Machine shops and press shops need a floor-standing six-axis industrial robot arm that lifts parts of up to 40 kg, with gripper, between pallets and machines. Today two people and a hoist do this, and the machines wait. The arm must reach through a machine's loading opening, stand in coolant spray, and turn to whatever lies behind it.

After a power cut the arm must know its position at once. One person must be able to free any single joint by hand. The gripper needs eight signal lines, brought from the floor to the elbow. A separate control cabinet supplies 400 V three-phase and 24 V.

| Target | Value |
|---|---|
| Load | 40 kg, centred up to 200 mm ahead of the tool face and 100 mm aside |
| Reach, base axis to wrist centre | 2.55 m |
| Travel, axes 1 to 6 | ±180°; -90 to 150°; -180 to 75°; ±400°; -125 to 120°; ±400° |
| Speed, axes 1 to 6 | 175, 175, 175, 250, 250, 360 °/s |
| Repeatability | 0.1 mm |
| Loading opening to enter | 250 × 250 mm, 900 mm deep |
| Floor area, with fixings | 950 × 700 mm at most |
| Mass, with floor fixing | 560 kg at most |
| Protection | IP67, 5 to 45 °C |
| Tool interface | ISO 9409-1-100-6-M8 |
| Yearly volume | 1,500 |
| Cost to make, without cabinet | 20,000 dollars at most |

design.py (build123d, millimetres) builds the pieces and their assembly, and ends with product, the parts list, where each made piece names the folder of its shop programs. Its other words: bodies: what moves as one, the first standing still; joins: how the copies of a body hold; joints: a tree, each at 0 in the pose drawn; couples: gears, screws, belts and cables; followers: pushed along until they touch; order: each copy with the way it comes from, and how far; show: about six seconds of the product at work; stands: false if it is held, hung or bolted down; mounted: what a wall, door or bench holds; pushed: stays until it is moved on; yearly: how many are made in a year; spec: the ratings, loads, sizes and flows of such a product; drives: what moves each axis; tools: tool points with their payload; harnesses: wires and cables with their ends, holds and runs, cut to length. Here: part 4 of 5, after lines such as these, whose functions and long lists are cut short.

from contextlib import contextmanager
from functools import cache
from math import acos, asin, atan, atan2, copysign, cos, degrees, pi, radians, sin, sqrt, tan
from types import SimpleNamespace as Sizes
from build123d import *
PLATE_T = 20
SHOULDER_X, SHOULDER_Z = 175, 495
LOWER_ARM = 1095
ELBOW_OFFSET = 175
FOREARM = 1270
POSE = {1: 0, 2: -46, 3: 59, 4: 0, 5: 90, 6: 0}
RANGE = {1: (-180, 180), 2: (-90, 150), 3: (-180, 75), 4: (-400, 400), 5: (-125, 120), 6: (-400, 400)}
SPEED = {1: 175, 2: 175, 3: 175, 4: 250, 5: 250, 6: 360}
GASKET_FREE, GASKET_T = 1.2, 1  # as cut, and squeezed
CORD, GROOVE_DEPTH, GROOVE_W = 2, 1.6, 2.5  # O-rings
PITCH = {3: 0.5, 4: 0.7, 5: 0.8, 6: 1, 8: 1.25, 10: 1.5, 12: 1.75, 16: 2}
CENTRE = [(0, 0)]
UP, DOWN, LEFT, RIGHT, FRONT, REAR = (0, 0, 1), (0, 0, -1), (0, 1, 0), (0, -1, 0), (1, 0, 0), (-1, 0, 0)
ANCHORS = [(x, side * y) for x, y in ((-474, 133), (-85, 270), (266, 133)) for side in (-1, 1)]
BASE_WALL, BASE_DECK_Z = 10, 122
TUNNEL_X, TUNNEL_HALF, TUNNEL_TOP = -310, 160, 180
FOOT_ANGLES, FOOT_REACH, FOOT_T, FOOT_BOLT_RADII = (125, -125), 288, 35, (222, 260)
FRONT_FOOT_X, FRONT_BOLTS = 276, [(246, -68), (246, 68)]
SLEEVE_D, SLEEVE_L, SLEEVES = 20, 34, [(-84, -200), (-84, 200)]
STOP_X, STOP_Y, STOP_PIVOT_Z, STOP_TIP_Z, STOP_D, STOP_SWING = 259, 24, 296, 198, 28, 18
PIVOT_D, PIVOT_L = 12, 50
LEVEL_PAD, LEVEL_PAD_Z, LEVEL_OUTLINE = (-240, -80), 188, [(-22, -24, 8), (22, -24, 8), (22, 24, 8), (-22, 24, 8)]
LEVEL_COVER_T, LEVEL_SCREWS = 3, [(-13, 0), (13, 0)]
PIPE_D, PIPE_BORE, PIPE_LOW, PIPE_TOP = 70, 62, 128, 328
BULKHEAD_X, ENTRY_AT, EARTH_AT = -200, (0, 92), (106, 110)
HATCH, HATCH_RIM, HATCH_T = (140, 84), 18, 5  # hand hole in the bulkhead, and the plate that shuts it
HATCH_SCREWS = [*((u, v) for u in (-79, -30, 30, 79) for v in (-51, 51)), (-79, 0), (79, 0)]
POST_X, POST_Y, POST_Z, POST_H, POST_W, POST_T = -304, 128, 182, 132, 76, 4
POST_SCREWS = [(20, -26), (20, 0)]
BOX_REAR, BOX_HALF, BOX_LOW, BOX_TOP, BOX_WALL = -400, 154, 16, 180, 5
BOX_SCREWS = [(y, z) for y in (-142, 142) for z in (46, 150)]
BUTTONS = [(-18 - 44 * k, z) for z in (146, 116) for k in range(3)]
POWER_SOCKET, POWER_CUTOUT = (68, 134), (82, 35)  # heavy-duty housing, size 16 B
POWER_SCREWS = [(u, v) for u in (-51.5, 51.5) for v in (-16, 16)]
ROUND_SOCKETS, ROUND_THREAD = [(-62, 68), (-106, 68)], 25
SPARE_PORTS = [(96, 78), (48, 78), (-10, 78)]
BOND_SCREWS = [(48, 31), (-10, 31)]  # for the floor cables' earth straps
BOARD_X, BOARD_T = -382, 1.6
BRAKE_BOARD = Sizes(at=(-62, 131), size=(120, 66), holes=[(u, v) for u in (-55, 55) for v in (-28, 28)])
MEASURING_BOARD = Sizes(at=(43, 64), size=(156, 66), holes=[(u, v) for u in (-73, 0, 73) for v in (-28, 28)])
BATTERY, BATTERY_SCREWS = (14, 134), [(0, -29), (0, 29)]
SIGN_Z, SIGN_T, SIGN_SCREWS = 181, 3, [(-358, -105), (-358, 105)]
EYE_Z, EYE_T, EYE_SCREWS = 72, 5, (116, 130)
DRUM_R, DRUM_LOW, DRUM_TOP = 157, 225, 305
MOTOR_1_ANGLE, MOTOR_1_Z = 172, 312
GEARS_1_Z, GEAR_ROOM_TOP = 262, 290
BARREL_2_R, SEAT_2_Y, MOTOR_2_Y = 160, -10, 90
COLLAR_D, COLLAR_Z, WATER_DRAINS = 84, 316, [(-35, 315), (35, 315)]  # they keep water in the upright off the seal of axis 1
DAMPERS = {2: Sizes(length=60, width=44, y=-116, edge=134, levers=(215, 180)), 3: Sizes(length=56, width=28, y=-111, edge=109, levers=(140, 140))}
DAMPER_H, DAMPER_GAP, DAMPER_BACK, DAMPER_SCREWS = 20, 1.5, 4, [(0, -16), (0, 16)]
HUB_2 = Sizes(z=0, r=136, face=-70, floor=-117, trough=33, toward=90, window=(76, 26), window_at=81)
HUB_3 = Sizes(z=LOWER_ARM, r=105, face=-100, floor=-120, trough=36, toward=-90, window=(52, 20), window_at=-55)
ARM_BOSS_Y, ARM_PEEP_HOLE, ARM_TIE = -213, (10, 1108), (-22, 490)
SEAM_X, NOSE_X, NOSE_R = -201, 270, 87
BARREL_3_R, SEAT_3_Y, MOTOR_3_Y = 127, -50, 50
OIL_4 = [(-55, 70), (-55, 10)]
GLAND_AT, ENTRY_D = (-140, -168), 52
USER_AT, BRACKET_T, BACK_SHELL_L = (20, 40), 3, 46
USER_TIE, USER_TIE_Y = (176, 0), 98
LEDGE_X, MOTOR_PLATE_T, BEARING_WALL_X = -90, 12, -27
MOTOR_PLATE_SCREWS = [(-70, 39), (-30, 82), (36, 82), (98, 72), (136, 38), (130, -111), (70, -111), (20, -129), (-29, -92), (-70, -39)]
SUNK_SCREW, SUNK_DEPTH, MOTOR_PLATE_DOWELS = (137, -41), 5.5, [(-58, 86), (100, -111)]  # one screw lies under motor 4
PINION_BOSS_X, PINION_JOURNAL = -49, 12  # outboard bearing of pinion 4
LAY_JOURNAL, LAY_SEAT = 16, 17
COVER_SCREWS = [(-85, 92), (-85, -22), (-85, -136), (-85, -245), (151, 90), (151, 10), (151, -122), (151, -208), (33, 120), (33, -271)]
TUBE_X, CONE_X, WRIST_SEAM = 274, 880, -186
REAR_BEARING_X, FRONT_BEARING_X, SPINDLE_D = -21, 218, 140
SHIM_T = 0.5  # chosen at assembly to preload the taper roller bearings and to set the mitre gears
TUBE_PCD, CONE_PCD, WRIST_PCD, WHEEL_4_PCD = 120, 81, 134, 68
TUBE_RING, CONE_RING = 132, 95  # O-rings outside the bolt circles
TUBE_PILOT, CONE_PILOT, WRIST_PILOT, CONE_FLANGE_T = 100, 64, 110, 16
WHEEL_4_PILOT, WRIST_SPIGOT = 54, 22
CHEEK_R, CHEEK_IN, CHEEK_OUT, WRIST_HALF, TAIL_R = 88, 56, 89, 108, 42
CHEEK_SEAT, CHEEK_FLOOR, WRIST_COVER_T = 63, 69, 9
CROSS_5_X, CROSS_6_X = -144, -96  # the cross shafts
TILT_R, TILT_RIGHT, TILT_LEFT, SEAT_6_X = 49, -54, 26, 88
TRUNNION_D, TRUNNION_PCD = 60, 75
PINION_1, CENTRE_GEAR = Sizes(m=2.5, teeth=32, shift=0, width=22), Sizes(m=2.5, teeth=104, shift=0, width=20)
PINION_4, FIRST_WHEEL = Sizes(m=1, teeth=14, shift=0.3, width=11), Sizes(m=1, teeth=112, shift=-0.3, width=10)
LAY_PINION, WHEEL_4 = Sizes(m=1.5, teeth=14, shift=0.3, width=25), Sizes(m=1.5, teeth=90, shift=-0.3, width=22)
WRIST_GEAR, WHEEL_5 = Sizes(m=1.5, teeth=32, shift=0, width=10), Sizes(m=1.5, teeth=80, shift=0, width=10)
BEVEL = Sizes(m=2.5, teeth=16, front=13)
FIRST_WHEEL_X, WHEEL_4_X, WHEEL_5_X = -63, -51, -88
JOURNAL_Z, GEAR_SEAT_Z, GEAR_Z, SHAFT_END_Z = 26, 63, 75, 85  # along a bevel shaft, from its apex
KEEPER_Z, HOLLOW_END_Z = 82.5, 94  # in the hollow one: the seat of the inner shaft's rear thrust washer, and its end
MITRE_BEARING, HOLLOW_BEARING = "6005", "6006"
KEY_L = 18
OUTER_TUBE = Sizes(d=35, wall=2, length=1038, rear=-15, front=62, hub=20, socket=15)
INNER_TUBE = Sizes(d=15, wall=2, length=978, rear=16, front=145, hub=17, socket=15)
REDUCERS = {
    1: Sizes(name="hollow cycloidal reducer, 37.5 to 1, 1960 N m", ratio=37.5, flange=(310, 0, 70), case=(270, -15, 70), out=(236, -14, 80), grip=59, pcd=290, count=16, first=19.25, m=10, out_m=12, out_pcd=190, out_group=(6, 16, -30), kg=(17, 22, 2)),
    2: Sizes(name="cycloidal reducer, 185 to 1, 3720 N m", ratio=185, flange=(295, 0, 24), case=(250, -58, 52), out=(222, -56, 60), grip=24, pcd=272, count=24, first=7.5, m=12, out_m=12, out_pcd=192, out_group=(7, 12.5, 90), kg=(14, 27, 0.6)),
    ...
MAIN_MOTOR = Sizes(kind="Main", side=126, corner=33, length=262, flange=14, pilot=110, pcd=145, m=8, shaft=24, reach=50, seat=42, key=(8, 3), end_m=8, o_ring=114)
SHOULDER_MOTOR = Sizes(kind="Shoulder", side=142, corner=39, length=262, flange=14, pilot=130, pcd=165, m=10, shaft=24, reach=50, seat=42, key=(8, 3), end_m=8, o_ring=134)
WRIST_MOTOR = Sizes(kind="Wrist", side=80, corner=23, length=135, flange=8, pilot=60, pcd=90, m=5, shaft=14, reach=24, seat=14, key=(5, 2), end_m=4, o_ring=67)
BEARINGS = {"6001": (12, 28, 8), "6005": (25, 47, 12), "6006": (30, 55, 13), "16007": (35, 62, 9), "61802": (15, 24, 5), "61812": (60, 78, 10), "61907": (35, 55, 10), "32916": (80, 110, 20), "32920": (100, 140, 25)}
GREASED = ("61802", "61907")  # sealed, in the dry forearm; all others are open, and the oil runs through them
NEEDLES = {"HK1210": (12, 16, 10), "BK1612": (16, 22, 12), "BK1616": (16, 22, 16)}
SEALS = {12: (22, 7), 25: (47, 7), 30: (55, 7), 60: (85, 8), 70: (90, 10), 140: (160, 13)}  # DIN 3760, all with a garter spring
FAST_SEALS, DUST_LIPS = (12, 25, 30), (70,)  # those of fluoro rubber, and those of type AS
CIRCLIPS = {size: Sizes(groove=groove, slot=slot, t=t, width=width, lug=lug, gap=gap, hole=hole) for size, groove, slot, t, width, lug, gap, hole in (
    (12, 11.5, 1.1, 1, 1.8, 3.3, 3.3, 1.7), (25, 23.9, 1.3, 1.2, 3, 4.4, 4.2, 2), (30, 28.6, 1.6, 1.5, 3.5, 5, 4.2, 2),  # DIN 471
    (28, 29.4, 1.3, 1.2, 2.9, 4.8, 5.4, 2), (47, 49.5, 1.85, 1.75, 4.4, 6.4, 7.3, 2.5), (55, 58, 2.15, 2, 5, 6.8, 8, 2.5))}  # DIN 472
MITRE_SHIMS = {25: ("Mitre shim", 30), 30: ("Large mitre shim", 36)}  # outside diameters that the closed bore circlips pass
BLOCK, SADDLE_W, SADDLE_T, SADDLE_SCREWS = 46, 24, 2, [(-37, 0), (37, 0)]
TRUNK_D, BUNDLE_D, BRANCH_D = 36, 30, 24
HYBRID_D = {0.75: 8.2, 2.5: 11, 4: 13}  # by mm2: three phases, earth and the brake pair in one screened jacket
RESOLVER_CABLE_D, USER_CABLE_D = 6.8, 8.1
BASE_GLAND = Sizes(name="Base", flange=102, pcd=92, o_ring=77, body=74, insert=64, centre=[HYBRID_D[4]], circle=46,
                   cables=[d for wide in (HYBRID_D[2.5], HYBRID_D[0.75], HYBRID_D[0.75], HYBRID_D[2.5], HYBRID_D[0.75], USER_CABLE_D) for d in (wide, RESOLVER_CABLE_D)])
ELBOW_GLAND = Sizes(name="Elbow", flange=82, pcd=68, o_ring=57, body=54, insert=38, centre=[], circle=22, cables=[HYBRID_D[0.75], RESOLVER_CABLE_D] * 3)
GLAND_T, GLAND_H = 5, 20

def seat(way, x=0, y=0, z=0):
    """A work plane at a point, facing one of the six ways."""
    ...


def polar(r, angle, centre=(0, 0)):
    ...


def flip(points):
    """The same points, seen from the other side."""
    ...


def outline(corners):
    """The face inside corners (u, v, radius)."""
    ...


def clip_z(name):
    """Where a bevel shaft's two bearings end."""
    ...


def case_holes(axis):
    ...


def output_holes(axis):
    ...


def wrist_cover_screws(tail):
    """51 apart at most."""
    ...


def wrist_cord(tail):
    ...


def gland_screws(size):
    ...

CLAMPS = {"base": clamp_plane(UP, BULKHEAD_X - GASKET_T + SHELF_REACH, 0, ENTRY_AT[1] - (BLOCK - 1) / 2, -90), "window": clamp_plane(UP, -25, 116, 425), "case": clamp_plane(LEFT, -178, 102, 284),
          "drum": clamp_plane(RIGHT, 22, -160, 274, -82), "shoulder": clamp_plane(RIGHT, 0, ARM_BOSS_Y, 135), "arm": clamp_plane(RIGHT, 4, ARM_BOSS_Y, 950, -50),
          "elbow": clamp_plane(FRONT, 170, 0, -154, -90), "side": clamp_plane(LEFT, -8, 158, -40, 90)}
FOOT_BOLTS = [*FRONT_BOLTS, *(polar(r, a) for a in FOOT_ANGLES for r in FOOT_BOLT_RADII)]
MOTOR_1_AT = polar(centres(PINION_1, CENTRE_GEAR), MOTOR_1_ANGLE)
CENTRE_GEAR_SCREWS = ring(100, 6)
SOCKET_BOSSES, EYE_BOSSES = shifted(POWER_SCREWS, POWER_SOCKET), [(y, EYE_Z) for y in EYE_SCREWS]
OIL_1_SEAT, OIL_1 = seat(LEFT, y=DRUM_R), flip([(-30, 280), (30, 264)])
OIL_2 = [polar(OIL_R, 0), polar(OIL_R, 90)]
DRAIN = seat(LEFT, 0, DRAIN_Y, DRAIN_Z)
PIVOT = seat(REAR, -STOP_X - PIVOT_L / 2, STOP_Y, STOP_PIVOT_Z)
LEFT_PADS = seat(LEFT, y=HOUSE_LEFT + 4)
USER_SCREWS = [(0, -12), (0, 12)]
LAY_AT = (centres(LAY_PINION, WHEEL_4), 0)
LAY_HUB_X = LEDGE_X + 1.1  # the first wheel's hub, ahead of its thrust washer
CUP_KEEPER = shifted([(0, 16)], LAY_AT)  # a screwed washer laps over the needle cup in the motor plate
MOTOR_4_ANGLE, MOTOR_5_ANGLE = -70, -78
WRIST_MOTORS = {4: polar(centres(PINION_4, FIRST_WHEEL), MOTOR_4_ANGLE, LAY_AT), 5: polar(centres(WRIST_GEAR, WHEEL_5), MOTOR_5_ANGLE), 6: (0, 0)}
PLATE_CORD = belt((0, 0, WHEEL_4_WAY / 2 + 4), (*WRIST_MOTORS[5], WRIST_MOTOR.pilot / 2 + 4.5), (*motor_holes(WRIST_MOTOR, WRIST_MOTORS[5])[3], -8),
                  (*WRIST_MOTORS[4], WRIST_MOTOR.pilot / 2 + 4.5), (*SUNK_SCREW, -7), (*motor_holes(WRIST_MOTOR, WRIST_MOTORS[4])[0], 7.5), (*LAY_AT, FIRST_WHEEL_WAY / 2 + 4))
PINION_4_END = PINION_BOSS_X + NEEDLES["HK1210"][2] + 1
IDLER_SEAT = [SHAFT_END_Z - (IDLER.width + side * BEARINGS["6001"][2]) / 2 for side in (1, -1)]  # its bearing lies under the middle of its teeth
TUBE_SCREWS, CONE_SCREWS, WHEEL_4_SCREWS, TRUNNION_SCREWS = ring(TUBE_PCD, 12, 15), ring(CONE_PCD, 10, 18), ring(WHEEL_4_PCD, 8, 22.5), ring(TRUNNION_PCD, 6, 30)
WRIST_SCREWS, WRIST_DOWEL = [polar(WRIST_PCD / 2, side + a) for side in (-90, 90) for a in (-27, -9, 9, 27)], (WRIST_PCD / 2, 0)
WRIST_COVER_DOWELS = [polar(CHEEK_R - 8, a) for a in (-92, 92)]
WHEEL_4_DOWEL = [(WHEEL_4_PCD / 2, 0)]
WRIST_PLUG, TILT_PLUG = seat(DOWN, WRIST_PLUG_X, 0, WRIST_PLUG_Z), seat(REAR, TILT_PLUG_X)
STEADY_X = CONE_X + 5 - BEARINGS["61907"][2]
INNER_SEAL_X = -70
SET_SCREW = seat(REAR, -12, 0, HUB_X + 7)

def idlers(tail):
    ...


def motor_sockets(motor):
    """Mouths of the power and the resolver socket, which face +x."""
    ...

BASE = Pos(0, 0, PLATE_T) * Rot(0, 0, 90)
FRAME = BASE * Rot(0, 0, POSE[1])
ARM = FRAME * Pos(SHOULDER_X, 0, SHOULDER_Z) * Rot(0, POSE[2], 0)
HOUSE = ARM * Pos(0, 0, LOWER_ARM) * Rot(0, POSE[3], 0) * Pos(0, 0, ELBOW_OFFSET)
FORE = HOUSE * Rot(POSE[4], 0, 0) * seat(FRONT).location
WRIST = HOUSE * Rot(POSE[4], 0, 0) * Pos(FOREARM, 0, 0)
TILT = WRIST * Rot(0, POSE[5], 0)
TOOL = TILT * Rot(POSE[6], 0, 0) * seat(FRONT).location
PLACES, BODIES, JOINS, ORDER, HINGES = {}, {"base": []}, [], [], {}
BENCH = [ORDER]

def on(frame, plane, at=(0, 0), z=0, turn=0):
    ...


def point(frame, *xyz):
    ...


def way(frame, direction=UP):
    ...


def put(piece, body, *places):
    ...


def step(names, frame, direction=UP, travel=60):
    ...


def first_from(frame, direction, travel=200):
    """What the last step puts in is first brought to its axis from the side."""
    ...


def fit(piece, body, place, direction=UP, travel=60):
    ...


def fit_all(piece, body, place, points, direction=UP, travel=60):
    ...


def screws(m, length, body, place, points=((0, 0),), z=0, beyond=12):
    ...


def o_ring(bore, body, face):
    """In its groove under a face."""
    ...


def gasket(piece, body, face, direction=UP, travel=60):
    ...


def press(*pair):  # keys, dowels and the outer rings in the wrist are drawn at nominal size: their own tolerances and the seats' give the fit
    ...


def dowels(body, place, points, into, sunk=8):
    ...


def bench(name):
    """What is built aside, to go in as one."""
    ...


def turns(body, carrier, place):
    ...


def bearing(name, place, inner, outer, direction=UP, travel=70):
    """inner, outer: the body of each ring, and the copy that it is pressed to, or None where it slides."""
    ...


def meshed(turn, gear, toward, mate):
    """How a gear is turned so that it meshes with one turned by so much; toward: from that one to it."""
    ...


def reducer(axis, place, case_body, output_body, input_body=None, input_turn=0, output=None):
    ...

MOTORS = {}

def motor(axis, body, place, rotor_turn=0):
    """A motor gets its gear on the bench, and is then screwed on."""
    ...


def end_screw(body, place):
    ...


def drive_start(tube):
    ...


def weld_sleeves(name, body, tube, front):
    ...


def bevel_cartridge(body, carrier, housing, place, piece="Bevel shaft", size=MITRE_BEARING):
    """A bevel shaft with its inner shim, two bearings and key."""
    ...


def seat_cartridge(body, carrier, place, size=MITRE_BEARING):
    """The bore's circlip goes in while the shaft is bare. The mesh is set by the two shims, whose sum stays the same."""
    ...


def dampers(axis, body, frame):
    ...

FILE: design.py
def clamp(name, body, frame, bore=BUNDLE_D):
    place = on(frame, CLAMPS[name])
    CLAMPED[name] = {"by": fit(f"Cable block {bore}", body, place, travel=25), "at": point(place, 0, 0, (BLOCK - 1) / 2), "along": way(place, LEFT)}
    fit("Cable saddle", body, place, travel=48)
    screws(6, 10, body, place, SADDLE_SCREWS, SADDLE_T)


def gland(name, body, place, size, screw):
    with bench(f"{name} gland"):
        _, insert = step(put(f"{size.name} gland", body, place) + put(f"{size.name} gland insert", body, place), place)
        o_ring(size.o_ring, body, place * OVER)
    step([f"@{name} gland"], place)
    screws(5, screw, body, place, gland_screws(size), GLAND_T)
    CLAMPED[name] = {"by": insert, "at": point(place, 0, 0, GLAND_H / 2), "along": way(place)}


CLAMPED = {}
OVER = Rot(180, 0, 0)

# Axis 1
R1 = on(FRAME, seat(DOWN, z=DRUM_LOW))
with bench("reducer 1"):
    reducer(1, R1, "frame", "base", "centre gear")
    fit("Centre gear", "centre gear", FRAME * Pos(0, 0, GEARS_1_Z))
    screws(6, 25, "centre gear", FRAME, CENTRE_GEAR_SCREWS, GEARS_1_Z + 12)
    turns("centre gear", "frame", FRAME * Pos(0, 0, GEARS_1_Z))
with bench("foot"):
    press(fit("Base", "base", BASE), fit("Cable pipe", "base", BASE))
    for mouth in (seat(UP, z=BASE_DECK_Z), seat(DOWN, z=PIPE_TOP)):
        press(fit("Edge bush", "base", on(BASE, mouth), DOWN), "Cable pipe-1")
with bench("axis 1"):
    press(fit("Frame", "frame", FRAME), fit("Seal 70", "frame", on(FRAME, seat(DOWN, z=GEAR_ROOM_TOP + 10.5)), travel=90))
    step(["@reducer 1"], R1, travel=80)
    screws(10, 75, "frame", R1, case_holes(1), REDUCERS[1].grip)
    step(["@foot"], R1, travel=200)
    screws(12, 45, "base", R1, output_holes(1), DRUM_LOW - BASE_DECK_Z)
    press(*put("V-ring", "base", BASE * Pos(0, 0, COLLAR_Z)), "Cable pipe-1")  # it goes in through the cable window; the room under it is packed with grease
    BENCH[-1].append({"put": ["V-ring-1"], "path": [way(FRAME, leg) for leg in ((0, 0, 25), (-22, 25, 100), (0, 200, 0))]})
step(["@axis 1"], BASE)
with motor(1, "frame", on(FRAME, seat(DOWN, *MOTOR_1_AT, MOTOR_1_Z), turn=-90), 90 - meshed(0, CENTRE_GEAR, MOTOR_1_ANGLE, PINION_1)) as shaft:
    fit("Pinion 1", "rotor 1", shaft * Pos(0, 0, MAIN_MOTOR.reach) * OVER, DOWN)
    fit("End washer M8", "rotor 1", shaft * Pos(0, 0, MAIN_MOTOR.reach))
    screws(8, 20, "rotor 1", shaft, z=MAIN_MOTOR.reach + 2.5)
STOP = FRAME * Pos(-STOP_X, STOP_Y, STOP_PIVOT_Z)
fit("Stop pin", "stop pin", STOP, UP, 120)
press(fit("Pivot pin", "frame", on(FRAME, PIVOT, z=-PIVOT_L)), "Frame-1")
dampers(2, "frame", FRAME)

# Axis 2
R2, M2 = on(FRAME, seat(RIGHT, SHOULDER_X, SEAT_2_Y, SHOULDER_Z)), on(FRAME, seat(LEFT, SHOULDER_X, MOTOR_2_Y, SHOULDER_Z))
with bench("reducer 2"):
    reducer(2, R2, "frame", "lower arm", output=on(ARM, seat(RIGHT, y=SEAT_2_Y)))
step(["@reducer 2"], R2, travel=200)
screws(12, 45, "frame", R2, case_holes(2), REDUCERS[2].grip)
fit("Lower arm", "lower arm", ARM, RIGHT, 100)
screws(12, 65, "lower arm", on(ARM, seat(RIGHT, y=HUB_2.floor)), output_holes(2))
with motor(2, "frame", M2 * OVER * Rot(0, 0, 180), 180):
    fit("Reducer 2 input", "rotor 2", R2)
    screws(8, 80, "rotor 2", R2, z=12)

# Elbow and forearm
GEARS, R3, M3 = on(HOUSE, seat(FRONT)), on(HOUSE, seat(RIGHT, 0, SEAT_3_Y, -ELBOW_OFFSET)), on(HOUSE, seat(LEFT, 0, MOTOR_3_Y, -ELBOW_OFFSET))
LAY_TURN = meshed(POSE[4], WHEEL_4, 0, LAY_PINION)
LAY, MOTOR_FACE = GEARS * Pos(*LAY_AT) * Rot(0, 0, LAY_TURN), GEARS * Pos(0, 0, LEDGE_X - MOTOR_PLATE_T)
FRONT_BEARING, REAR_BEARING = FORE * Pos(0, 0, FRONT_BEARING_X + BEARINGS["32920"][2]) * OVER, FORE * Pos(0, 0, REAR_BEARING_X + SHIM_T)
with bench("forearm"):
    fit("Forearm tube", "forearm", FORE)
    dowels("forearm", on(FORE, seat(DOWN, z=TUBE_X)), [(TUBE_PCD / 2, 0)], "Forearm tube-1")
    dowels("forearm", on(FORE, seat(UP, z=CONE_X)), [(CONE_PCD / 2, 0)], "Forearm tube-1")
    o_ring(TUBE_PILOT, "forearm", on(FORE, seat(DOWN, z=TUBE_X - GROOVE_DEPTH)))
    o_ring(TUBE_RING, "forearm", on(FORE, seat(DOWN, z=TUBE_X)))
    o_ring(CONE_RING, "forearm", FORE * Pos(0, 0, CONE_X))
    fit("O-ring 54", "forearm", FORE * Pos(0, 0, STEADY_X + 3 + GROOVE_W / 2))
    fit("Spindle", "forearm", FORE, DOWN)
    screws(8, 40, "forearm", on(FORE, seat(DOWN, z=TUBE_X - 20)), TUBE_SCREWS)
    dowels("forearm", on(FORE, seat(DOWN, z=REAR_BEARING_X)), WHEEL_4_DOWEL, "Spindle-1")
    fit("Forearm cone", "forearm", FORE)
    fit_all("Washer M8", "forearm", FORE * Pos(0, 0, CONE_X + CONE_FLANGE_T), CONE_SCREWS, travel=200)
    screws(8, 35, "forearm", FORE, CONE_SCREWS, CONE_X + CONE_FLANGE_T + 1.6)
    dowels("forearm", FORE * Pos(0, 0, FOREARM + WRIST_SEAM), [WRIST_DOWEL], "Forearm cone-1")
    o_ring(WRIST_PILOT, "forearm", FORE * Pos(0, 0, FOREARM + WRIST_SEAM))
    press(fit("Bearing 32920 inner", "forearm", FRONT_BEARING, travel=280), "Spindle-1")
with bench("wheel 4"):
    press(fit("Wheel 4", "forearm", FORE), fit("Seal 25", "forearm", FORE * Pos(0, 0, REAR_BEARING_X + 3) * OVER, DOWN))
    fit(f"O-ring {WHEEL_4_PILOT}", "forearm", FORE * Pos(0, 0, REAR_BEARING_X + GROOVE_DEPTH / 2))
    bearing("6005", FORE * Pos(0, 0, WHEEL_4_X + 3), ("shaft 5", None), ("forearm", "Wheel 4-1"), DOWN)
with bench("wheel 5"):
    press(fit("Wheel 5", "shaft 5", FORE), fit("Seal 12", "shaft 5", FORE * Pos(0, 0, INNER_SEAL_X + SEALS[12][1]) * OVER))
    bearing("16007", FORE * Pos(0, 0, LEDGE_X - 8), ("shaft 5", "Wheel 5-1"), ("elbow", None), DOWN)
with bench("layshaft"):
    press(fit("Layshaft", "layshaft", LAY), fit("Key", "layshaft", LAY * Pos(LAY_SEAT / 2 - 3, 0, LAY_HUB_X + 6), FRONT))
    press(fit("First wheel", "layshaft", LAY, DOWN), "Layshaft-1")
    turns("layshaft", "elbow", LAY)
with bench("motor plate"):
    press(fit("Motor plate", "elbow", MOTOR_FACE), fit("Short needle cup", "elbow", GEARS * Pos(*LAY_AT, LEDGE_X) * OVER, DOWN))
    fit_all("End washer M4", "elbow", MOTOR_FACE * OVER, flip(CUP_KEEPER))
    screws(4, 8, "elbow", MOTOR_FACE * OVER, flip(CUP_KEEPER), 1.5)
    fit("Motor plate O-ring", "elbow", GEARS * Pos(0, 0, LEDGE_X - GROOVE_DEPTH / 2))
with bench("elbow"):
    fit("Elbow housing", "elbow", HOUSE)
    press(fit("Bearing 32920 outer", "elbow", FRONT_BEARING, DOWN), "Elbow housing-1")
    press(fit("Bearing 32916 outer", "elbow", REAR_BEARING, DOWN, 200), "Elbow housing-1")
    press(fit("Seal 140", "elbow", GEARS * Pos(0, 0, NOSE_X - 2) * OVER, DOWN), "Elbow housing-1")
    step(["@forearm"], FORE, travel=320)
    press(fit("Bearing 32916 inner", "forearm", REAR_BEARING, DOWN, 200), "Spindle-1")
    fit("Shim", "forearm", FORE * Pos(0, 0, REAR_BEARING_X), DOWN, 200)
    press(fit("Needle cup", "elbow", GEARS * Pos(*LAY_AT, BEARING_WALL_X), DOWN, 220), "Elbow housing-1")
    press(fit("Needle bearing", "elbow", GEARS * Pos(*WRIST_MOTORS[4], PINION_BOSS_X), DOWN, 200), "Elbow housing-1")
    fit("Layshaft washer", "layshaft", LAY * Pos(0, 0, BEARING_WALL_X - 1), DOWN, 200)
    step(["@wheel 4"], FORE, DOWN, 200)
    screws(6, 35, "forearm", on(FORE, seat(DOWN, z=WHEEL_4_X + 7)), WHEEL_4_SCREWS)
    step(["@layshaft"], LAY, DOWN, 220)
    fit("Layshaft washer", "layshaft", LAY * Pos(0, 0, LAY_HUB_X - 0.9), DOWN, 200)
    step(["@wheel 5"], FORE, DOWN, 240)
    dowels("elbow", on(GEARS, seat(DOWN, z=LEDGE_X)), flip(MOTOR_PLATE_DOWELS), "Elbow housing-1")
    step(["@motor plate"], MOTOR_FACE, DOWN, 200)
    screws(6, 25, "elbow", MOTOR_FACE * OVER, flip(MOTOR_PLATE_SCREWS))
    screws(5, 18, "elbow", MOTOR_FACE * OVER, flip([SUNK_SCREW]), -SUNK_DEPTH)
    with motor(5, "elbow", MOTOR_FACE * Pos(*WRIST_MOTORS[5]) * Rot(0, 0, -90), 90 + meshed(POSE[4], WHEEL_5, MOTOR_5_ANGLE, WRIST_GEAR)) as shaft:
        fit("Pinion 5", "rotor 5", shaft * Pos(0, 0, WRIST_MOTOR.reach - SHAFT_END_Z))
        end_screw("rotor 5", shaft * Pos(0, 0, WRIST_MOTOR.reach - SHAFT_END_Z))
    with motor(6, "elbow", MOTOR_FACE * Rot(0, 0, -90), 90):
        fit("Coupling 6", "rotor 6", GEARS)
        fit("Set screw", "rotor 6", on(GEARS, SET_SCREW))
    with motor(4, "elbow", MOTOR_FACE * Pos(*WRIST_MOTORS[4]) * Rot(0, 0, -90), 90 + meshed(LAY_TURN, FIRST_WHEEL, MOTOR_4_ANGLE, PINION_4)) as shaft:
        fit("Pinion 4", "rotor 4", shaft * Pos(0, 0, MOTOR_PLATE_T - LEDGE_X))
        screws(4, 50, "rotor 4", shaft, z=MOTOR_PLATE_T - LEDGE_X + PINION_4_END)
    with bench("reducer 3"):
        reducer(3, R3, "elbow", "lower arm", output=on(ARM, seat(RIGHT, 0, SEAT_3_Y, LOWER_ARM)))
    step(["@reducer 3"], R3, travel=110)
    screws(10, 40, "elbow", R3, case_holes(3), REDUCERS[3].grip)
    dampers(3, "elbow", HOUSE)
step(["@elbow"], HOUSE, LEFT)
screws(12, 40, "lower arm", on(ARM, seat(RIGHT, y=HUB_3.floor, z=LOWER_ARM)), output_holes(3))
with motor(3, "elbow", M3 * OVER):
    fit("Reducer 3 input", "rotor 3", R3)
    screws(8, 80, "rotor 3", R3, z=12)
# The drive tubes go in as one. On their three steady bearings they first whirl near 6000 rpm; the inner one runs to 3540.
with bench("inner tube"):
    fit("Inner drive tube", "rotor 6", FORE * Pos(0, 0, drive_start(INNER_TUBE)))
    for third, direction in ((1, DOWN), (2, UP)):
        place = FORE * Pos(0, 0, drive_start(INNER_TUBE) + third * INNER_TUBE.length / 3)
        with bench(f"steady {third}"):
            rings = bearing("61802", place * Pos(0, 0, 0.5), ("rotor 6", None), ("shaft 5", fit("Steady bush", "shaft 5", place)), DOWN)
            fit("O-ring 28", "shaft 5", place * Pos(0, 0, 7 + GROOVE_W / 2))
        step([f"@steady {third}"], place, direction, 380)
        JOINS.append([rings[0], "Inner drive tube-1", "glue"])  # retaining compound
    weld_sleeves("Inner", "rotor 6", INNER_TUBE, "Inner")
with bench("drive tubes"):
    fit("Outer drive tube", "shaft 5", FORE * Pos(0, 0, drive_start(OUTER_TUBE)))
    step(["@inner tube"], FORE, travel=1100)
    JOINS.append([bearing("61907", FORE * Pos(0, 0, STEADY_X), ("shaft 5", None), ("forearm", None), travel=200)[0], "Outer drive tube-1", "glue"])
    weld_sleeves("Outer", "shaft 5", OUTER_TUBE, "Wrist")
step(["@drive tubes"], FORE, travel=1130)

# Wrist. Each mitre gear that takes the drive is turned by half a tooth.
# All its rooms are one oil bath; axes 4 and 5 turn a plug up to fill it and down to drain it.
HALF_BEVEL, HALF_SPUR = 180 / BEVEL.teeth, 180 / WRIST_GEAR.teeth
LEFT_SIDE, RIGHT_SIDE = on(WRIST, seat(LEFT)), on(WRIST, seat(RIGHT))
IN_5, IN_6 = on(WRIST, seat(REAR, CROSS_5_X)), on(WRIST, seat(REAR, CROSS_6_X))
CROSS_5, CROSS_6 = LEFT_SIDE * Pos(CROSS_5_X, 0) * Rot(0, 0, HALF_BEVEL), RIGHT_SIDE * Pos(CROSS_6_X, 0) * Rot(0, 0, HALF_BEVEL)
LAST_BEVEL, R5, R6 = on(TILT, seat(FRONT), turn=HALF_BEVEL), on(WRIST, seat(RIGHT, y=CHEEK_SEAT)), on(TILT, seat(FRONT, SEAT_6_X))
BEVELS, SPURS = {}, {}
for name, carrier, housing, place in (("cross shaft 5", "forearm", "Wrist body-1", CROSS_5), ("cross shaft 6", "forearm", "Wrist body-1", CROSS_6),
                                      ("centre shaft", "forearm", "Trunnion-1", RIGHT_SIDE), ("input 6", "tilt", "Tilt housing-1", LAST_BEVEL)):
    with bench(name):
        BEVELS[name] = bevel_cartridge(name, carrier, housing, place)
with bench("shaft 5"):
    hollow = bevel_cartridge("shaft 5", "forearm", "Wrist body-1", IN_5, "Hollow bevel shaft", HOLLOW_BEARING)
    press(fit("Needle bearing", "shaft 5", IN_5 * Pos(0, 0, BEVEL.front), DOWN), hollow)
    press(fit("Needle bearing", "shaft 5", IN_5 * Pos(0, 0, KEEPER_Z - NEEDLES["HK1210"][2])), hollow)
    fit("Thrust washer", "rotor 6", IN_6 * Pos(0, 0, 60), DOWN)
    fit("Long bevel shaft", "rotor 6", IN_6, DOWN, 130)
    fit("Thrust washer", "rotor 6", IN_5 * Pos(0, 0, KEEPER_Z + 0.1))
    fit("Circlip 12", "rotor 6", IN_5 * Pos(0, 0, KEEPER_Z + 1.05))
    press(fit("Seal 12", "shaft 5", IN_5 * Pos(0, 0, HOLLOW_END_Z - 0.5) * OVER, DOWN), hollow)
with bench("tilt housing"):
    fit("Tilt housing", "tilt", TILT)
    fit("Screw plug", "tilt", on(TILT, TILT_PLUG))
    bearing("61812", RIGHT_SIDE * Pos(0, 0, -TILT_RIGHT - 20), ("forearm", None), ("tilt", "Tilt housing-1"))
    press(fit("Seal 60", "tilt", RIGHT_SIDE * Pos(0, 0, -TILT_RIGHT - 1) * OVER, DOWN), "Tilt housing-1")
    seat_cartridge("input 6", "tilt", LAST_BEVEL)
with bench("trunnion"):
    fit("Trunnion", "forearm", RIGHT_SIDE)
    fit(f"O-ring {TRUNNION_D - 3}", "forearm", RIGHT_SIDE * Pos(0, 0, CHEEK_IN + 2 + GROOVE_W / 2), DOWN)
with bench("reducer 5"):
    reducer(5, R5, "forearm", "tilt", "input 5", -HALF_SPUR, on(TILT, seat(RIGHT, y=CHEEK_SEAT)))
    turns("input 5", "forearm", LEFT_SIDE)
with bench("reducer 6"):
    reducer(6, R6, "tilt", "flange", "input 6", HALF_BEVEL)
for side, tail, place, names in (("Left", CROSS_5_X, LEFT_SIDE, ("idler 5 front", "idler 5 rear")), ("Right", CROSS_6_X, RIGHT_SIDE, ("idler 6",))):
    with bench(f"{side} cover"):
        cover = fit(f"{side} wrist cover", "forearm", place * Pos(0, 0, CHEEK_OUT))
        fit(f"{side} wrist O-ring", "forearm", place * Pos(0, 0, CHEEK_OUT + GROOVE_DEPTH / 2), DOWN)
        for name, at in zip(names, idlers(tail)):
            axle = place * Pos(*at) * Rot(0, 0, 0 if name == "idler 5 front" else HALF_SPUR)
            pin = fit("Idler pin", "forearm", axle, DOWN)
            press(pin, cover)
            with bench(name):
                SPURS[name] = fit("Idler gear", name, axle)
                bearing("6001", axle * Pos(0, 0, IDLER_SEAT[0]), ("forearm", pin), (name, SPURS[name]))
                fit("Circlip 28", name, axle * Pos(0, 0, IDLER_SEAT[1] + 0.05))
            step([f"@{name}"], axle, DOWN)
            fit("Circlip 12", "forearm", axle * Pos(0, 0, IDLER_SEAT[0] - 0.05) * OVER)
            turns(name, "forearm", axle)

with bench("wrist"):
    fit("Wrist body", "forearm", WRIST)
    fit("Screw plug", "forearm", on(WRIST, WRIST_PLUG))
    seat_cartridge("shaft 5", "forearm", IN_5, HOLLOW_BEARING)
    press(fit("Seal 30", "forearm", IN_5 * Pos(0, 0, clip_z(HOLLOW_BEARING) + 2.3 + SEALS[30][1]) * OVER, DOWN, 80), "Wrist body-1")
    seat_cartridge("cross shaft 5", "forearm", CROSS_5)
    seat_cartridge("cross shaft 6", "forearm", CROSS_6)
    step(["@tilt housing"], TILT, FRONT, 150)
    step(["@reducer 5"], LEFT_SIDE, travel=80)
    screws(5, 12, "forearm", LEFT_SIDE, case_holes(5), CHEEK_FLOOR)
    screws(8, 45, "tilt", on(TILT, seat(LEFT, y=CHEEK_SEAT - 2.5)), output_holes(5))
    step(["@trunnion"], RIGHT_SIDE, travel=80)
    screws(5, 12, "forearm", RIGHT_SIDE, TRUNNION_SCREWS, CHEEK_FLOOR)
    seat_cartridge("centre shaft", "forearm", RIGHT_SIDE)
    for name, place in (("cross shaft 5", CROSS_5), ("input 5", LEFT_SIDE * Rot(0, 0, HALF_SPUR)), ("cross shaft 6", CROSS_6), ("centre shaft", RIGHT_SIDE)):
        SPURS[name] = fit("Wrist gear", name, place)
        end_screw(name, place)
    for side, tail, place in (("Left", CROSS_5_X, LEFT_SIDE), ("Right", CROSS_6_X, RIGHT_SIDE)):
        dowels("forearm", place * Pos(0, 0, CHEEK_OUT), WRIST_COVER_DOWELS, "Wrist body-1", 11)
        step([f"@{side} cover"], place)
        screws(4, 12, "forearm", place, wrist_cover_screws(tail), CHEEK_OUT + 4)
        fit("Screw plug", "forearm", place * Pos(0, 0, WRIST_HALF - 3.5))
    step(["@reducer 6"], R6)
    screws(5, 16, "tilt", R6, case_holes(6), REDUCERS[6].grip)
step(["@wrist"], WRIST, FRONT, 110)
for row, direction in ((WRIST_SCREWS[:4], DOWN), (WRIST_SCREWS[4:], UP)):
    screws(8, 40, "forearm", on(WRIST, seat(FRONT, WRIST_SEAM + 25)), row, beyond=40)
    first_from(WRIST, direction)
fit("Tool flange", "flange", TOOL)
screws(6, 20, "flange", TOOL, output_holes(6), SEAT_6_X + REDUCERS[6].out[2] + 9)

# Oil plugs, cable fittings and covers
fit("Drain plug", "base", on(BASE, DRAIN))
fit_all("Screw plug", "frame", on(FRAME, OIL_1_SEAT), OIL_1)
fit_all("Screw plug", "frame", M2, OIL_2)
fit_all("Screw plug", "elbow", M3, OIL_2)
fit_all("Screw plug", "elbow", on(HOUSE, LEFT_PADS), flip(OIL_4))
EARTH, TIE = on(BASE, seat(REAR, BULKHEAD_X, *EARTH_AT)), on(ARM, seat(RIGHT, y=ARM_BOSS_Y), ARM_TIE)
TOOL_TIE = on(HOUSE, seat(LEFT, y=USER_TIE_Y), flip([USER_TIE])[0])
for body, place in (("lower arm", TIE), ("elbow", TOOL_TIE)):
    fit("Tie mount", body, place)
    TIE_SCREW, = screws(5, 12, body, place, z=3)
HATCH_FACE = on(BASE, seat(REAR, BULKHEAD_X, *ENTRY_AT))
with bench("bulkhead plate"):
    JOINS.append([fit("Bulkhead plate", "base", HATCH_FACE * Pos(0, 0, GASKET_T)), fit("Clamp shelf", "base", on(BASE, CLAMPS["base"], z=-HATCH_T), LEFT), "weld"])
    gland("bulkhead", "base", HATCH_FACE * Pos(0, 0, GASKET_T + HATCH_T), BASE_GLAND, 10)
    clamp("base", "base", BASE, TRUNK_D)
gasket("Bulkhead gasket", "base", HATCH_FACE, travel=130)
step(["@bulkhead plate"], HATCH_FACE, travel=210)
screws(5, 16, "base", HATCH_FACE, HATCH_SCREWS, GASKET_T + HATCH_T)
fit("Earth washer", "base", EARTH)
fit("Earth screw", "base", EARTH * Pos(0, 0, 1.6))
clamp("window", "frame", FRAME, TRUNK_D)
for name, body, frame in (("case", "frame", FRAME), ("drum", "frame", FRAME), ("shoulder", "lower arm", ARM), ("arm", "lower arm", ARM), ("elbow", "elbow", HOUSE)):
    clamp(name, body, frame)
clamp("side", "elbow", HOUSE, BRANCH_D)
gland("housing", "elbow", on(HOUSE, LEFT_PADS, flip([GLAND_AT])[0]), ELBOW_GLAND, 12)
BRACKET = on(HOUSE, LEFT_PADS, flip([USER_AT])[0])
fit("Socket bracket", "elbow", BRACKET)
screws(5, 12, "elbow", BRACKET, USER_SCREWS, BRACKET_T)
USER_SOCKET = on(BRACKET, seat(REAR, 18 - BRACKET_T, 0, 34))
fit("User socket", "elbow", USER_SOCKET, travel=20)
BACK_SHELL = USER_SOCKET * OVER * Pos(0, 0, BRACKET_T)
fit("Back shell", "elbow", BACK_SHELL, travel=30)
POST = BASE * Pos(POST_X, POST_Y, POST_Z)
fit("Cable post", "base", POST * Rot(0, 0, 180))
screws(5, 10, "base", POST, POST_SCREWS, POST_T)
LEVEL = BASE * Pos(*LEVEL_PAD, LEVEL_PAD_Z)
fit("Level cover", "base", LEVEL, travel=12)
screws(4, 10, "base", LEVEL, LEVEL_SCREWS, LEVEL_COVER_T)
BOX_OUT, BOX_IN, BOARDS = on(BASE, seat(REAR, BOX_REAR)), on(BASE, seat(FRONT, BOX_REAR + BOX_WALL)), on(BASE, seat(FRONT, BOARD_X))
POWER_IN = BOX_OUT * Pos(*flip([POWER_SOCKET])[0])
with bench("connector box"):
    fit("Connector box", "base", BASE)
    fit("Power socket", "base", POWER_IN)
    screws(4, 10, "base", POWER_IN, POWER_SCREWS, 4)
    screws(4, 8, "base", BOX_OUT, flip(BOND_SCREWS))
    for piece, at in zip(("Signal socket", "User socket"), flip(ROUND_SOCKETS)):
        fit(piece, "base", BOX_OUT * Pos(*at))
    fit_all("Socket nut", "base", BOX_IN, ROUND_SOCKETS, travel=100)
    fit_all("Brake button", "base", BOX_OUT, flip(BUTTONS))
    fit_all("Button nut", "base", BOX_IN, BUTTONS, travel=100)
    for piece, board in (("Brake board", BRAKE_BOARD), ("Measuring board", MEASURING_BOARD)):
        fit(piece, "base", BOARDS * Pos(*board.at), travel=100)
        screws(3, 8, "base", BOARDS * Pos(*board.at), board.holes, BOARD_T)
    fit("Battery", "base", BOARDS * Pos(*BATTERY), travel=100)
    screws(3, 8, "base", BOARDS * Pos(*BATTERY), BATTERY_SCREWS, 2)
    fit("Sign plate", "base", BASE * Pos(0, 0, SIGN_Z))
    screws(4, 10, "base", BASE, SIGN_SCREWS, SIGN_Z + SIGN_T)
    fit("Cable eye", "base", BOX_OUT * Pos(0, -EYE_Z))
    screws(5, 12, "base", BOX_OUT, flip(EYE_BOSSES), EYE_T)
    fit_all("Screw plug", "base", BOX_OUT, flip(SPARE_PORTS))
gasket("Box gasket", "base", on(BASE, seat(FRONT, TUNNEL_X - GASKET_T)), DOWN)
step(["@connector box"], BASE, REAR)
screws(6, 20, "base", on(BASE, seat(REAR, TUNNEL_X - 10)), flip(BOX_SCREWS))
gasket("Rear gasket", "elbow", GEARS * Pos(0, 0, SEAM_X - GASKET_T), DOWN)
fit("Rear cover", "elbow", HOUSE, REAR)
screws(6, 20, "elbow", on(HOUSE, seat(REAR, SEAM_X - 9)), flip(COVER_SCREWS))

# On its floor plate
with bench("floor plate"):
    fit("Floor plate", "base", BASE * Pos(0, 0, -PLATE_T))
    ANCHOR_COPIES = fit_all("Anchor", "base", BASE, ANCHORS)
    for guide in fit_all("Guide sleeve", "base", BASE * Pos(0, 0, -PLATE_T), SLEEVES):
        press(guide, "Floor plate-1")
step(["@floor plate"], BASE, DOWN)
for bolts, direction in ((FRONT_BOLTS, FRONT), (FOOT_BOLTS[2:4], polar(1, FOOT_ANGLES[0])), (FOOT_BOLTS[4:], polar(1, FOOT_ANGLES[1]))):
    fit_all("Washer M16", "base", BASE * Pos(0, 0, FOOT_T), bolts)
    first_from(BASE, direction)
    screws(16, 55, "base", BASE, bolts, FOOT_T + 3)
    first_from(BASE, direction)


# ==== Axes and drives

AXES = {1: ("base", "frame", FRAME, UP), 2: ("frame", "lower arm", ARM, LEFT), 3: ("lower arm", "elbow", ARM * Pos(0, 0, LOWER_ARM), LEFT),
        4: ("elbow", "forearm", FORE, UP), 5: ("forearm", "tilt", WRIST, LEFT), 6: ("tilt", "flange", TOOL, UP)}
TORQUE = {1: (1300, 3700), 2: (3450, 9000), 3: (1600, 4000), 4: (155, 400), 5: (230, 600), 6: (100, 250)}  # rated and peak at the joint
for number, (carrier, link, frame, direction) in AXES.items():
    HINGES[f"axis {number}"] = {"name": f"axis {number}", "type": "hinge", "on": carrier, "moves": link, "at": point(frame, 0, 0, 0), "axis": way(frame, direction),
                                "range": [end - POSE[number] for end in RANGE[number]]}
turns("stop pin", "frame", on(STOP, seat(FRONT)))
HINGES["stop pin"]["range"] = [-STOP_SWING, STOP_SWING]


def sense(a, b):
    return round(Vector(HINGES[a]["axis"]).dot(Vector(HINGES[b]["axis"])))


def reduced(axis, shaft):
    """Input and output turn the same way in the case; on axes 1 and 3 it is the case that moves."""
    ratio = sense(shaft, f"axis {axis}") * REDUCERS[axis].ratio * (-1 if axis in (1, 3) else 1)
    return {"follows": shaft, "drive": f"axis {axis}", "ratio": ratio, "between": [f"Reducer {axis} input-1", f"Reducer {axis} output-1"], "unit": True}


def spur(follower, driver, gear=WRIST_GEAR, mate=WRIST_GEAR):
    return {"follows": follower, "drive": driver, "ratio": -sense(follower, driver) * mate.teeth / gear.teeth, "between": [SPURS[follower], SPURS[driver]]}


def mitre(follower, driver, ratio=-1):
    """The ratio is -1 where both hinges point away from the apex."""
    return {"follows": follower, "drive": driver, "ratio": ratio, "between": [BEVELS[follower], BEVELS[driver]]}


SPURS.update({"rotor 1": "Pinion 1-1", "centre gear": "Centre gear-1", "axis 4": "Wheel 4-1", "layshaft": "Layshaft-1", "rotor 4": "Pinion 4-1", "rotor 5": "Pinion 5-1", "shaft 5": "Wheel 5-1"})
BEVELS.update({"shaft 5": "Hollow bevel shaft-1", "rotor 6": "Long bevel shaft-1"})
COUPLES = [reduced(1, "centre gear"), spur("rotor 1", "centre gear", PINION_1, CENTRE_GEAR), reduced(2, "rotor 2"), reduced(3, "rotor 3"),
           spur("layshaft", "axis 4", LAY_PINION, WHEEL_4), {**spur("rotor 4", "layshaft", PINION_4, FIRST_WHEEL), "between": ["Pinion 4-1", "First wheel-1"]},
           reduced(5, "input 5"), spur("idler 5 front", "input 5"), spur("idler 5 rear", "idler 5 front"), spur("cross shaft 5", "idler 5 rear"),
           mitre("shaft 5", "cross shaft 5"), spur("rotor 5", "shaft 5", WRIST_GEAR, WHEEL_5),
           reduced(6, "input 6"), mitre("centre shaft", "input 6"), spur("idler 6", "centre shaft"), spur("cross shaft 6", "idler 6"), mitre("rotor 6", "cross shaft 6", 1)]
# The wrist is a differential: motor 5 turns with axis 4 too, and motor 6 with axes 4 and 5. A couple has one drive and "with" one joint
DRIVES = [{"joint": f"axis {n}", "by": [MOTORS[n].case, MOTORS[n].rotor], "rated": TORQUE[n][0], "peak": TORQUE[n][1], "speed": SPEED[n], "brake": True,
           **({"with": f"axis {n - 1}"} if n > 4 else {})} for n in AXES]


def move(seconds, *angles):
    return {"move": {f"axis {n}": angle - POSE[n] for n, angle in zip(AXES, angles)}, "seconds": seconds}


# ==== Parts list

WHITE, BLACK, GRAPHITE, BEIGE = "#e9e9ec paint", "#18181a paint", "#38383c paint", "#d6c7a1 paint"


def made(material, finish, *names):
    return {name: {"folder": name.lower().replace(" ", "_"), "material": material, "finish": finish} for name in names}


def bought(name, grams, finish="steel", material="steel", **more):
    return {"bought": name, "grams": grams, "finish": finish, "material": material, **more}


def threads(m, points, z0, z1, male=False, pitch=None):
    return [{"male": male, "d": m, "pitch": pitch or PITCH[m], "from": [u, v, z0], "to": [u, v, z1]} for u, v in points]


def reducer_parts(axis):
    unit, top = REDUCERS[axis], REDUCERS[axis].out[2]
    tapped_holes = {"output": threads(unit.out_m, output_holes(axis), top, top - 2.2 * unit.out_m) * (axis != 5), "case": [],
                    "input": {1: threads(6, CENTRE_GEAR_SCREWS, DRUM_LOW - GEARS_1_Z, DRUM_LOW - GEARS_1_Z + 16), 5: threads(4, CENTRE, CHEEK_SEAT - SHAFT_END_Z + 0.5, CHEEK_SEAT - GEAR_SEAT_Z)}.get(axis, [])}
    return {f"Reducer {axis} {part}": bought(unit.name, 1000 * kg, WHITE if axis < 4 and part != "input" else "blackened steel", threads=tapped_holes[part])
            for part, kg in zip(("case", "output", "input"), unit.kg)}


def motor_parts(size, rating, grams):
    name = f"AC servo motor 400 V {rating}, with resolver and 24 V spring-applied brake"
    return {f"{size.kind} motor case": bought(name, grams[0], BLACK if size is WRIST_MOTOR else WHITE, "aluminium"),
            f"{size.kind} motor rotor": bought(name, grams[1], threads=threads(size.end_m, CENTRE, size.reach - 0.5, size.reach - 3 * size.end_m)),
            f"{size.kind} motor brake": bought(name, grams[2]), f"{size.kind} motor resolver": bought(name, grams[3], "copper")}


def laid_o_ring(corners):
    """Stretched by about 1% in its groove."""
    bore = round(0.99 * outline(corners).outer_wire().length / pi - CORD)
    return bought(f"O-ring {bore}x{CORD} NBR 70, laid in a shaped groove", round(bore / 80, 1), "black rubber", "rubber NBR")


def gland_parts(size, grams):
    name = f"split EMC flange gland IP67 for {len(size.cables + size.centre)} cables, insert {size.insert}, with a contact spring for each screen"
    return {f"{size.name} gland": bought(name, grams[0], "nickel", "aluminium"), f"{size.name} gland insert": bought(name, grams[1], "black rubber", "rubber NBR")}


# The tapped holes in the wrist's cheeks and in the motor plate run through from an oil bath, so their screws seal them
THREAD_COATS = dict.fromkeys(("Screw M5x12", "Screw M5x18"), " precoated with thread lock and sealant DIN 267-27")
BEARING_GRAMS = {"6001": 22, "6005": 80, "6006": 115, "16007": 110, "61802": 7, "61907": 80, "61812": 110, "32916": 560, "32920": 1150}
PIECES = {
    **made("ductile iron", WHITE, "Base", "Frame", "Lower arm", "Wrist body"),
    **made("ductile iron", GRAPHITE, "Tilt housing"),
    **made("ductile iron", "cast iron", "Spindle"),
    **made("aluminium A356", WHITE, "Elbow housing", "Rear cover", "Forearm tube", "Forearm cone", "Left wrist cover", "Right wrist cover"),
    **made("aluminium A356", BLACK, "Connector box"),
    **made("aluminium 6061-T6", "aluminium", "Motor plate", "Steady bush"),
    **made("mild steel S235", BEIGE, "Floor plate"),
    **made("structural steel S355", "steel", "Outer drive tube", "Inner drive tube", "Outer spline sleeve", "Wrist spline sleeve", "Inner spline sleeve"),
    **made("structural steel S355", BLACK, "Sign plate", "Cable eye"),
    **made("structural steel S355", WHITE, "Cable post", "Level cover"),
    **made("structural steel S355", "zinc steel", "Socket bracket", "Bulkhead plate", "Clamp shelf"),
    **made("steel DC01", "zinc steel", "Cable saddle"),
    **made("steel C45", "steel", "Guide sleeve", "Trunnion", "Idler pin"),
    **made("steel C45", "nickel", "Cable pipe"),
    **made("steel C45", "blackened steel", "Tool flange"),
    **made("steel C45", WHITE, "Stop pin"),
    **made("case-hardening steel 16MnCr5", "steel", "Centre gear", "Pinion 1", "Pinion 4", "Pinion 5", "First wheel", "Layshaft", "Wheel 4", "Wheel 5", "Coupling 6",
           "Bevel shaft", "Hollow bevel shaft", "Long bevel shaft", "Wrist gear", "Idler gear"),
    **made("rubber NBR", "black rubber", "Box gasket", "Rear gasket", "Bulkhead gasket"),
    **made("FR4", "green plastic", "Brake board", "Measuring board"),
    **{name: entry for axis in REDUCERS for name, entry in reducer_parts(axis).items()},
    **motor_parts(MAIN_MOTOR, "5 kW at 3000 rpm, 17 N m at 12.5 A, 48 N m peak, 82 V per 1000 rpm, 4800 rpm at most", (9500, 4200, 1200, 300)),
    **motor_parts(SHOULDER_MOTOR, "6.5 kW at 3000 rpm, 22 N m at 19 A, 60 N m peak, 70 V per 1000 rpm, 5400 rpm at most", (10800, 5000, 1600, 300)),
    **motor_parts(WRIST_MOTOR, "1 kW, 3.3 N m, 9 N m peak, 4800 rpm", (2000, 800, 250, 100)),
    **{f"Bearing {name} {part}": bought(f"taper roller bearing {name}" if name[0] == "3" else f"ball bearing {name}" + ("-2RS" if name in GREASED else ", open"), round(grams * share))
       for name, grams in BEARING_GRAMS.items() for part, share in zip(("inner", "outer"), (0.76, 0.24) if name[0] == "3" else (0.27, 0.73))},
    **{name: {"bought": name.replace("Screw", "ISO4762") + THREAD_COATS.get(name, ""), "finish": "zinc steel"} for name in PLACES if name.startswith("Screw M")},
    **{name: {"bought": f"ORING {name.split()[1]}x{CORD}"} for name in PLACES if name.startswith("O-ring")},
    "Motor plate O-ring": laid_o_ring(PLATE_CORD),
    "Left wrist O-ring": laid_o_ring(wrist_cord(CROSS_5_X)),
    "Right wrist O-ring": laid_o_ring(wrist_cord(CROSS_6_X)),
    **{f"Seal {bore}": bought(f"radial shaft seal {bore}x{d}x{width} {rubber}, type {'AS' if bore in DUST_LIPS else 'A'}", round((d * d - bore * bore) * width / 750, 1), "black rubber", f"rubber {rubber}")
       for bore, (d, width) in SEALS.items() for rubber in ["FKM" if bore in FAST_SEALS else "NBR"]},
    "V-ring": bought("V-ring axial shaft seal V-70A NBR", 9, "black rubber", "rubber NBR"),
    **{f"Circlip {size}": bought(f"circlip DIN {472 if CIRCLIPS[size].groove > size else 471} {size}", round(size ** 2 / 300, 1), "blackened steel", "spring steel", flexible=True) for size in CIRCLIPS},
    "Washer M16": {"bought": "ISO7089 M16"},
    "Washer M8": {"bought": "ISO7089 M8"},
    "Set screw": {"bought": "ISO4026 M4x5"},
    "Dowel": {"bought": "ISO2338 6x16"},
    "Anchor": bought("floor anchor M16 with nut and washer", 105, "zinc steel"),
    "Pivot pin": bought(f"hardened dowel pin ISO 8735 {PIVOT_D}x{PIVOT_L}", 42),
    **{f"Damper {axis}": bought(f"polyurethane buffer block {size.length}x{size.width}x{DAMPER_H}, 95 Shore A, on a steel back", round(size.length * size.width / 21), "#dcdcd8 plastic", "TPU") for axis, size in DAMPERS.items()},
    "Drain plug": bought("magnetic screw plug DIN 908 M16x1.5 with bonded seal", 24, "zinc steel", threads=threads(16, CENTRE, 0, -12, True, 1.5)),
    "Screw plug": bought("screw plug DIN 908 M10x1 with bonded seal", 8, "zinc steel", threads=threads(10, CENTRE, 0, -8, True, 1)),
    "Needle bearing": bought("needle bearing HK1210", 5),
    "Needle cup": bought("needle bearing BK1616, closed end", 18),
    "Short needle cup": bought("needle bearing BK1612, closed end", 14),
    "Layshaft washer": bought("thrust washer 16x26x1", 3, "bronze", "phosphor bronze"),
    "Thrust washer": bought("thrust washer 12x19x1", 1, "bronze", "phosphor bronze"),
    "Key": bought(f"parallel key DIN 6885 A 5x5x{KEY_L}", 3),
    "End washer M4": bought("shaft end washer 4.3x18x1.5", 3),
    "End washer M8": bought("shaft end washer 8.4x34x2.5", 17),
    **{f"Cable block {d}": bought(f"split cable clamp block {d}", 30, "black rubber", "rubber NBR") for d in (TRUNK_D, BUNDLE_D, BRANCH_D)},
    **gland_parts(BASE_GLAND, (110, 55)),
    **gland_parts(ELBOW_GLAND, (100, 20)),
    "Edge bush": bought("barbed cable grommet for a bore of 62", 18, "black rubber", "TPU"),
    "Tie mount": bought("screw-on cable tie mount, M5", 3, "black plastic", "PA6"),
    "Earth screw": {"bought": "ISO4762 M5x10", "finish": "zinc steel"},
    "Earth washer": bought("serrated contact washer DIN 6798 A 5.3", 0.3, "zinc steel"),
    "Shim": bought("shim ring DIN 988 80x100x0.5", 11),
    **{name: bought(f"precision shim ring {bore}x{d}x{SHIM_T}", 1) for bore, (name, d) in MITRE_SHIMS.items()},
    "Power socket": bought("heavy-duty modular panel connector size 16 B with its seal, 500 V, 9 poles 40 A, 20 poles 16 A and earth", 280, "#55575c paint", "zinc"),
    "Signal socket": bought("M23 panel connector IP67, 12 poles", 70, "#b8302a plastic", "brass", threads=threads(ROUND_THREAD, CENTRE, 0, -14, True, 1.5)),
    "User socket": bought("M23 panel connector IP67, 12 poles, N coded", 70, "nickel", "brass", threads=threads(ROUND_THREAD, CENTRE, 0, -14, True, 1.5)),
    "Socket nut": bought("lock nut M25x1.5", 9, "nickel", "brass", threads=threads(ROUND_THREAD, CENTRE, 0, 4, pitch=1.5)),
    "Back shell": bought("sealed EMC back shell IP67 for an M23 panel connector, M25x1.5, with a gland for cable of 6 to 10", 70, "nickel", "brass", threads=threads(ROUND_THREAD, CENTRE, 0, 13, pitch=1.5)),
    "Brake button": bought("push button 12 mm IP67, 24 V 2 A, with pins", 6, "#77777c plastic", "brass", threads=threads(12, CENTRE, 0, -12, True, 0.75)),
    "Button nut": bought("panel nut M12x0.75", 1, "nickel", "brass", threads=threads(12, CENTRE, 0, 2, pitch=0.75)),
    "Battery": bought("lithium primary battery pack 7.2 V 2.6 Ah, fused, with lead", 45, "blue plastic", "ABS"),
}


# ==== Wiring inside the covers

MOTOR_AMPS, MOTOR_MM2 = dict(zip(AXES, (12.5, 19, 12.5, 2.5, 2.5, 2.5))), dict(zip(AXES, (2.5, 4, 2.5, 0.75, 0.75, 0.75)))
BRAKE_AMPS = {n: 0.75 if n < 4 else 0.4 for n in AXES}
LINK_NETS = ["+24V", "GND", "TX+", "TX-", "RX+", "RX-"]


def resolver_nets(axis):
    """Carrier, sine, cosine, and the motor's thermistor in a chain of six."""
    return ["EXC+", "EXC-", *(f"{winding}{axis}{end}" for winding in ("SIN", "COS") for end in "+-"), f"PTC{axis - 1}", f"PTC{axis}"]


def led(frame, *points):
    return [point(frame, *at) for at in points]


def motor_plugs(axis):
    unit = MOTORS[axis]
    angled = {"exit": way(FRAME, FRONT)} if axis == 1 else {}
    return {f"{name}{axis}": {"on": unit.case, "by": plug, "at": point(unit.place, *at), "out": way(unit.place, FRONT), "row": way(unit.place), "keyed": "marked branches of different lengths", **angled}
            for name, at, plug in zip(("motor", "resolver"), motor_sockets(unit.size), ("M23 8", "M17 8") if axis < 4 else ("Mini-Fit 2x3", "Micro-Fit 2x4"))}


def contacts(socket, place, at, pitch):
    return {"on": socket, "by": "screw", "at": point(place, *at, -14), "out": way(place, DOWN), "row": way(place, FRONT), "pitch": pitch}

def motor_cores(n):
    """Net, pin in the connector box, pin at the motor, colour, mm2, amps. As the M23 servo plug is built: 1 U, 2 earth, 3 W, 4 V; the brake on A and B, here 5 and 6."""
    phases = [(f"{phase}{n}", f"power.{3 * n - 2 + k}", pin, colour, MOTOR_MM2[n], MOTOR_AMPS[n]) for k, (phase, pin, colour) in enumerate((("U", 1, "black"), ("V", 4, "brown"), ("W", 3, "grey")))]
    return [*phases, ("PE", f"power.{18 + n}", 2, "green-yellow", MOTOR_MM2[n], 0),
            (f"BRAKE{n}", f"brakes.{n}", 5, "red", 0.75, BRAKE_AMPS[n]), ("GND", f"brakes.{n + 6}", 6, "blue", 0.75, BRAKE_AMPS[n])]


def motor_cables(n):
    cores = [[net, str(6 * n - 6 + pin), str(pin), f"{colour} {mm2} mm2", amps] for net, _, pin, colour, mm2, amps in motor_cores(n)]
    windings = [[net, str(8 * ((n - 1) % 3) + k + 1), str(k + 1), CORE_COLOURS[k], 0.03] for k, net in enumerate(resolver_nets(n))]
    return [{"kind": f"6x{MOTOR_MM2[n]} screened torsion robot cable 600 V, red", "d": HYBRID_D[MOTOR_MM2[n]], "from": "jackets", "to": f"motor{n}", "cores": cores},
            {"kind": "8x0.25 screened twisted-pair torsion robot cable, black", "from": "lower" if n < 4 else "upper", "to": f"resolver{n}", "cores": windings}]


def motor_tails(n):
    """The cores that go on from the jacket's end to the power socket and the brake board."""
    return [[net, start, f"jackets.{6 * n - 6 + pin}", f"{mm2} mm2 {colour} flex 600 V", amps] for net, start, pin, colour, mm2, amps in motor_cores(n)]


CORE_COLOURS = ("white", "brown", "green", "yellow", "grey", "pink", "blue", "red")
SIGNAL_IN, USER_IN = (BOX_OUT * Pos(*at) for at in flip(ROUND_SOCKETS))
# Screens: all 13 are bared in the base's EMC gland, whose plate is screwed to bare iron beside the earth screw. Their far ends are
# earthed by the metal shells of the M23 and M17 plugs and, for the wrist motors, by the elbow's EMC gland.
# The leads behind the connector box lie in loops, so that it can be set down 200 from the base and wired there.
ARM_HARNESS = {
    "name": "Arm", "after": TIE_SCREW,
    "ends": {"power": contacts("Power socket-1", POWER_IN, (0, 6), 3.2), "brakes": {"board": "Brake board-1", "ref": "J2"},
             "lower": {"board": "Measuring board-1", "ref": "J3", "keyed": "marker sleeves"}, "upper": {"board": "Measuring board-1", "ref": "J4", "keyed": "marker sleeves"},
             "user": contacts("User socket-2", USER_IN, (0, 0), 2.4),
             "tool": {"on": "User socket-1", "drawn": "Back shell-1", "by": "M23 12", "at": point(BACK_SHELL, 0, 0, BACK_SHELL_L), "out": way(BACK_SHELL)},
             "jackets": {"by": "strip", "at": point(BASE, BULKHEAD_X - 46, *ENTRY_AT), "along": way(BASE, REAR)},
             **{name: end for n in AXES for name, end in motor_plugs(n).items()}},
    "holds": {**CLAMPED, "tie": {"tie": "Tie mount-1", "at": point(TIE, 0, 14, 25.5), "along": way(TIE, LEFT)},
              "nose": {"tie": "Tie mount-2", "at": point(TOOL_TIE, 0, 14, 10.5 + USER_CABLE_D / 2), "along": way(TOOL_TIE, LEFT)}},
    "runs": [["jackets", 30, "bulkhead", 75, "base"],
             {"via": ["jackets", 390, *led(BASE, (-268, 30, 75), (-255, 85, 50), (-235, 120, 80), (-255, 112, 128), (-320, 72, 132)), "power"], "cover": "ties"},
             {"via": ["jackets", 370, *led(BASE, (-262, -25, 95), (-240, -70, 90), (-225, -115, 115), (-250, -110, 150), (-315, -65, 140)), "brakes"], "cover": "ties"},
             {"via": ["bulkhead", 400, *led(BASE, (-250, -3, 93), (-288, -35, 108), (-298, -80, 80), (-294, -48, 42), (-292, 15, 38), (-310, 72, 42)), "lower"], "cover": "ties"},
             {"via": ["bulkhead", 385, *led(BASE, (-258, 1, 95), (-299, -10, 120), (-316, -52, 106), (-313, -38, 62), (-308, 22, 60), (-320, 75, 77)), "upper"], "cover": "ties"},
             ["bulkhead", 450, *led(BASE, (-256, 2, 93), (-293, 45, 104), (-290, 98, 75), (-272, 62, 24), (-270, -20, 20), (-295, -85, 40), (-340, -106, 64)), "user"],
             # Through axis 1 the cables lie loose and greased, so that each twists by itself and passes its twist on into the coil.
             # That is 134 degrees a metre over the run, and 490 if the upright stretch took it all: they are bought with served
             # screens and PTFE slip tape, rated for 540 degrees a metre each way.
             ["base", 1340, *led(BASE, (-70, 25, 85), (-25, 110, 58), (55, 160, 32), (145, 95, 24), (172, -10, 24), (125, -118, 24), (30, -160, 24), (-45, -115, 26), (-35, -40, 58),
                                 (0, 0, 150), (0, -5, 310), (-5, 8, 375), (-15, 50, 430)), "window"],
             ["window", 395, *led(FRAME, (-15, 200, 450), (5, 245, 495), (-25, 205, 545), (-90, 155, 545)), "motor1"],
             ["window", 295, *led(FRAME, (-20, 180, 452), (-20, 210, 487), (-60, 175, 512)), "resolver1"],
             ["window", 265, *led(FRAME, (-35, 250, 465), (-15, 305, 488)), "motor2"],
             ["window", 230, *led(FRAME, (-20, 230, 465), (5, 280, 490)), "resolver2"],
             {"via": ["window", 335, *led(FRAME, (-50, 190, 440), (-120, 200, 410), (-172, 145, 350)), "case"], "cover": "ties"},
             {"via": ["case", 462, *led(FRAME, (-178, 108, 232), (-176, 60, 217), (-176, 0, 217), (-158, -75, 222), (-110, -140, 238), (-45, -178, 262)), "drum"], "cover": "white ties"},
             {"via": ["drum", 625, *led(FRAME, (119, -182, 284), (230, -195, 320), (300, -215, 392), (250, -238, 470), (160, -238, 530)), "shoulder"], "cover": "ties"},
             {"via": ["shoulder", 372, "tie", 490, *led(ARM, (-52, -238, 624), (-83, -238, 745), (-83, -238, 835), (-47, -238, 905)), "arm"], "cover": "ties"},
             {"via": ["arm", 525, *led(HOUSE, (165, -220, -90), (230, -180, -25), (260, -120, -55), (215, -60, -135)), "elbow"], "cover": "ties"},
             ["elbow", 340, *led(HOUSE, (210, 190, -172), (195, 260, -175)), "motor3"],
             ["elbow", 295, *led(HOUSE, (185, 170, -170), (170, 235, -175)), "resolver3"],
             ["elbow", 205, *led(HOUSE, (190, 75, -140), (180, 110, -80)), "nose", 175, *led(HOUSE, (170, 130, 35), (140, 175, 48)), "tool"],
             {"via": ["elbow", 365, *led(HOUSE, (185, 90, -135), (120, 165, -70), (50, 180, -42)), "side"], "cover": "ties"},
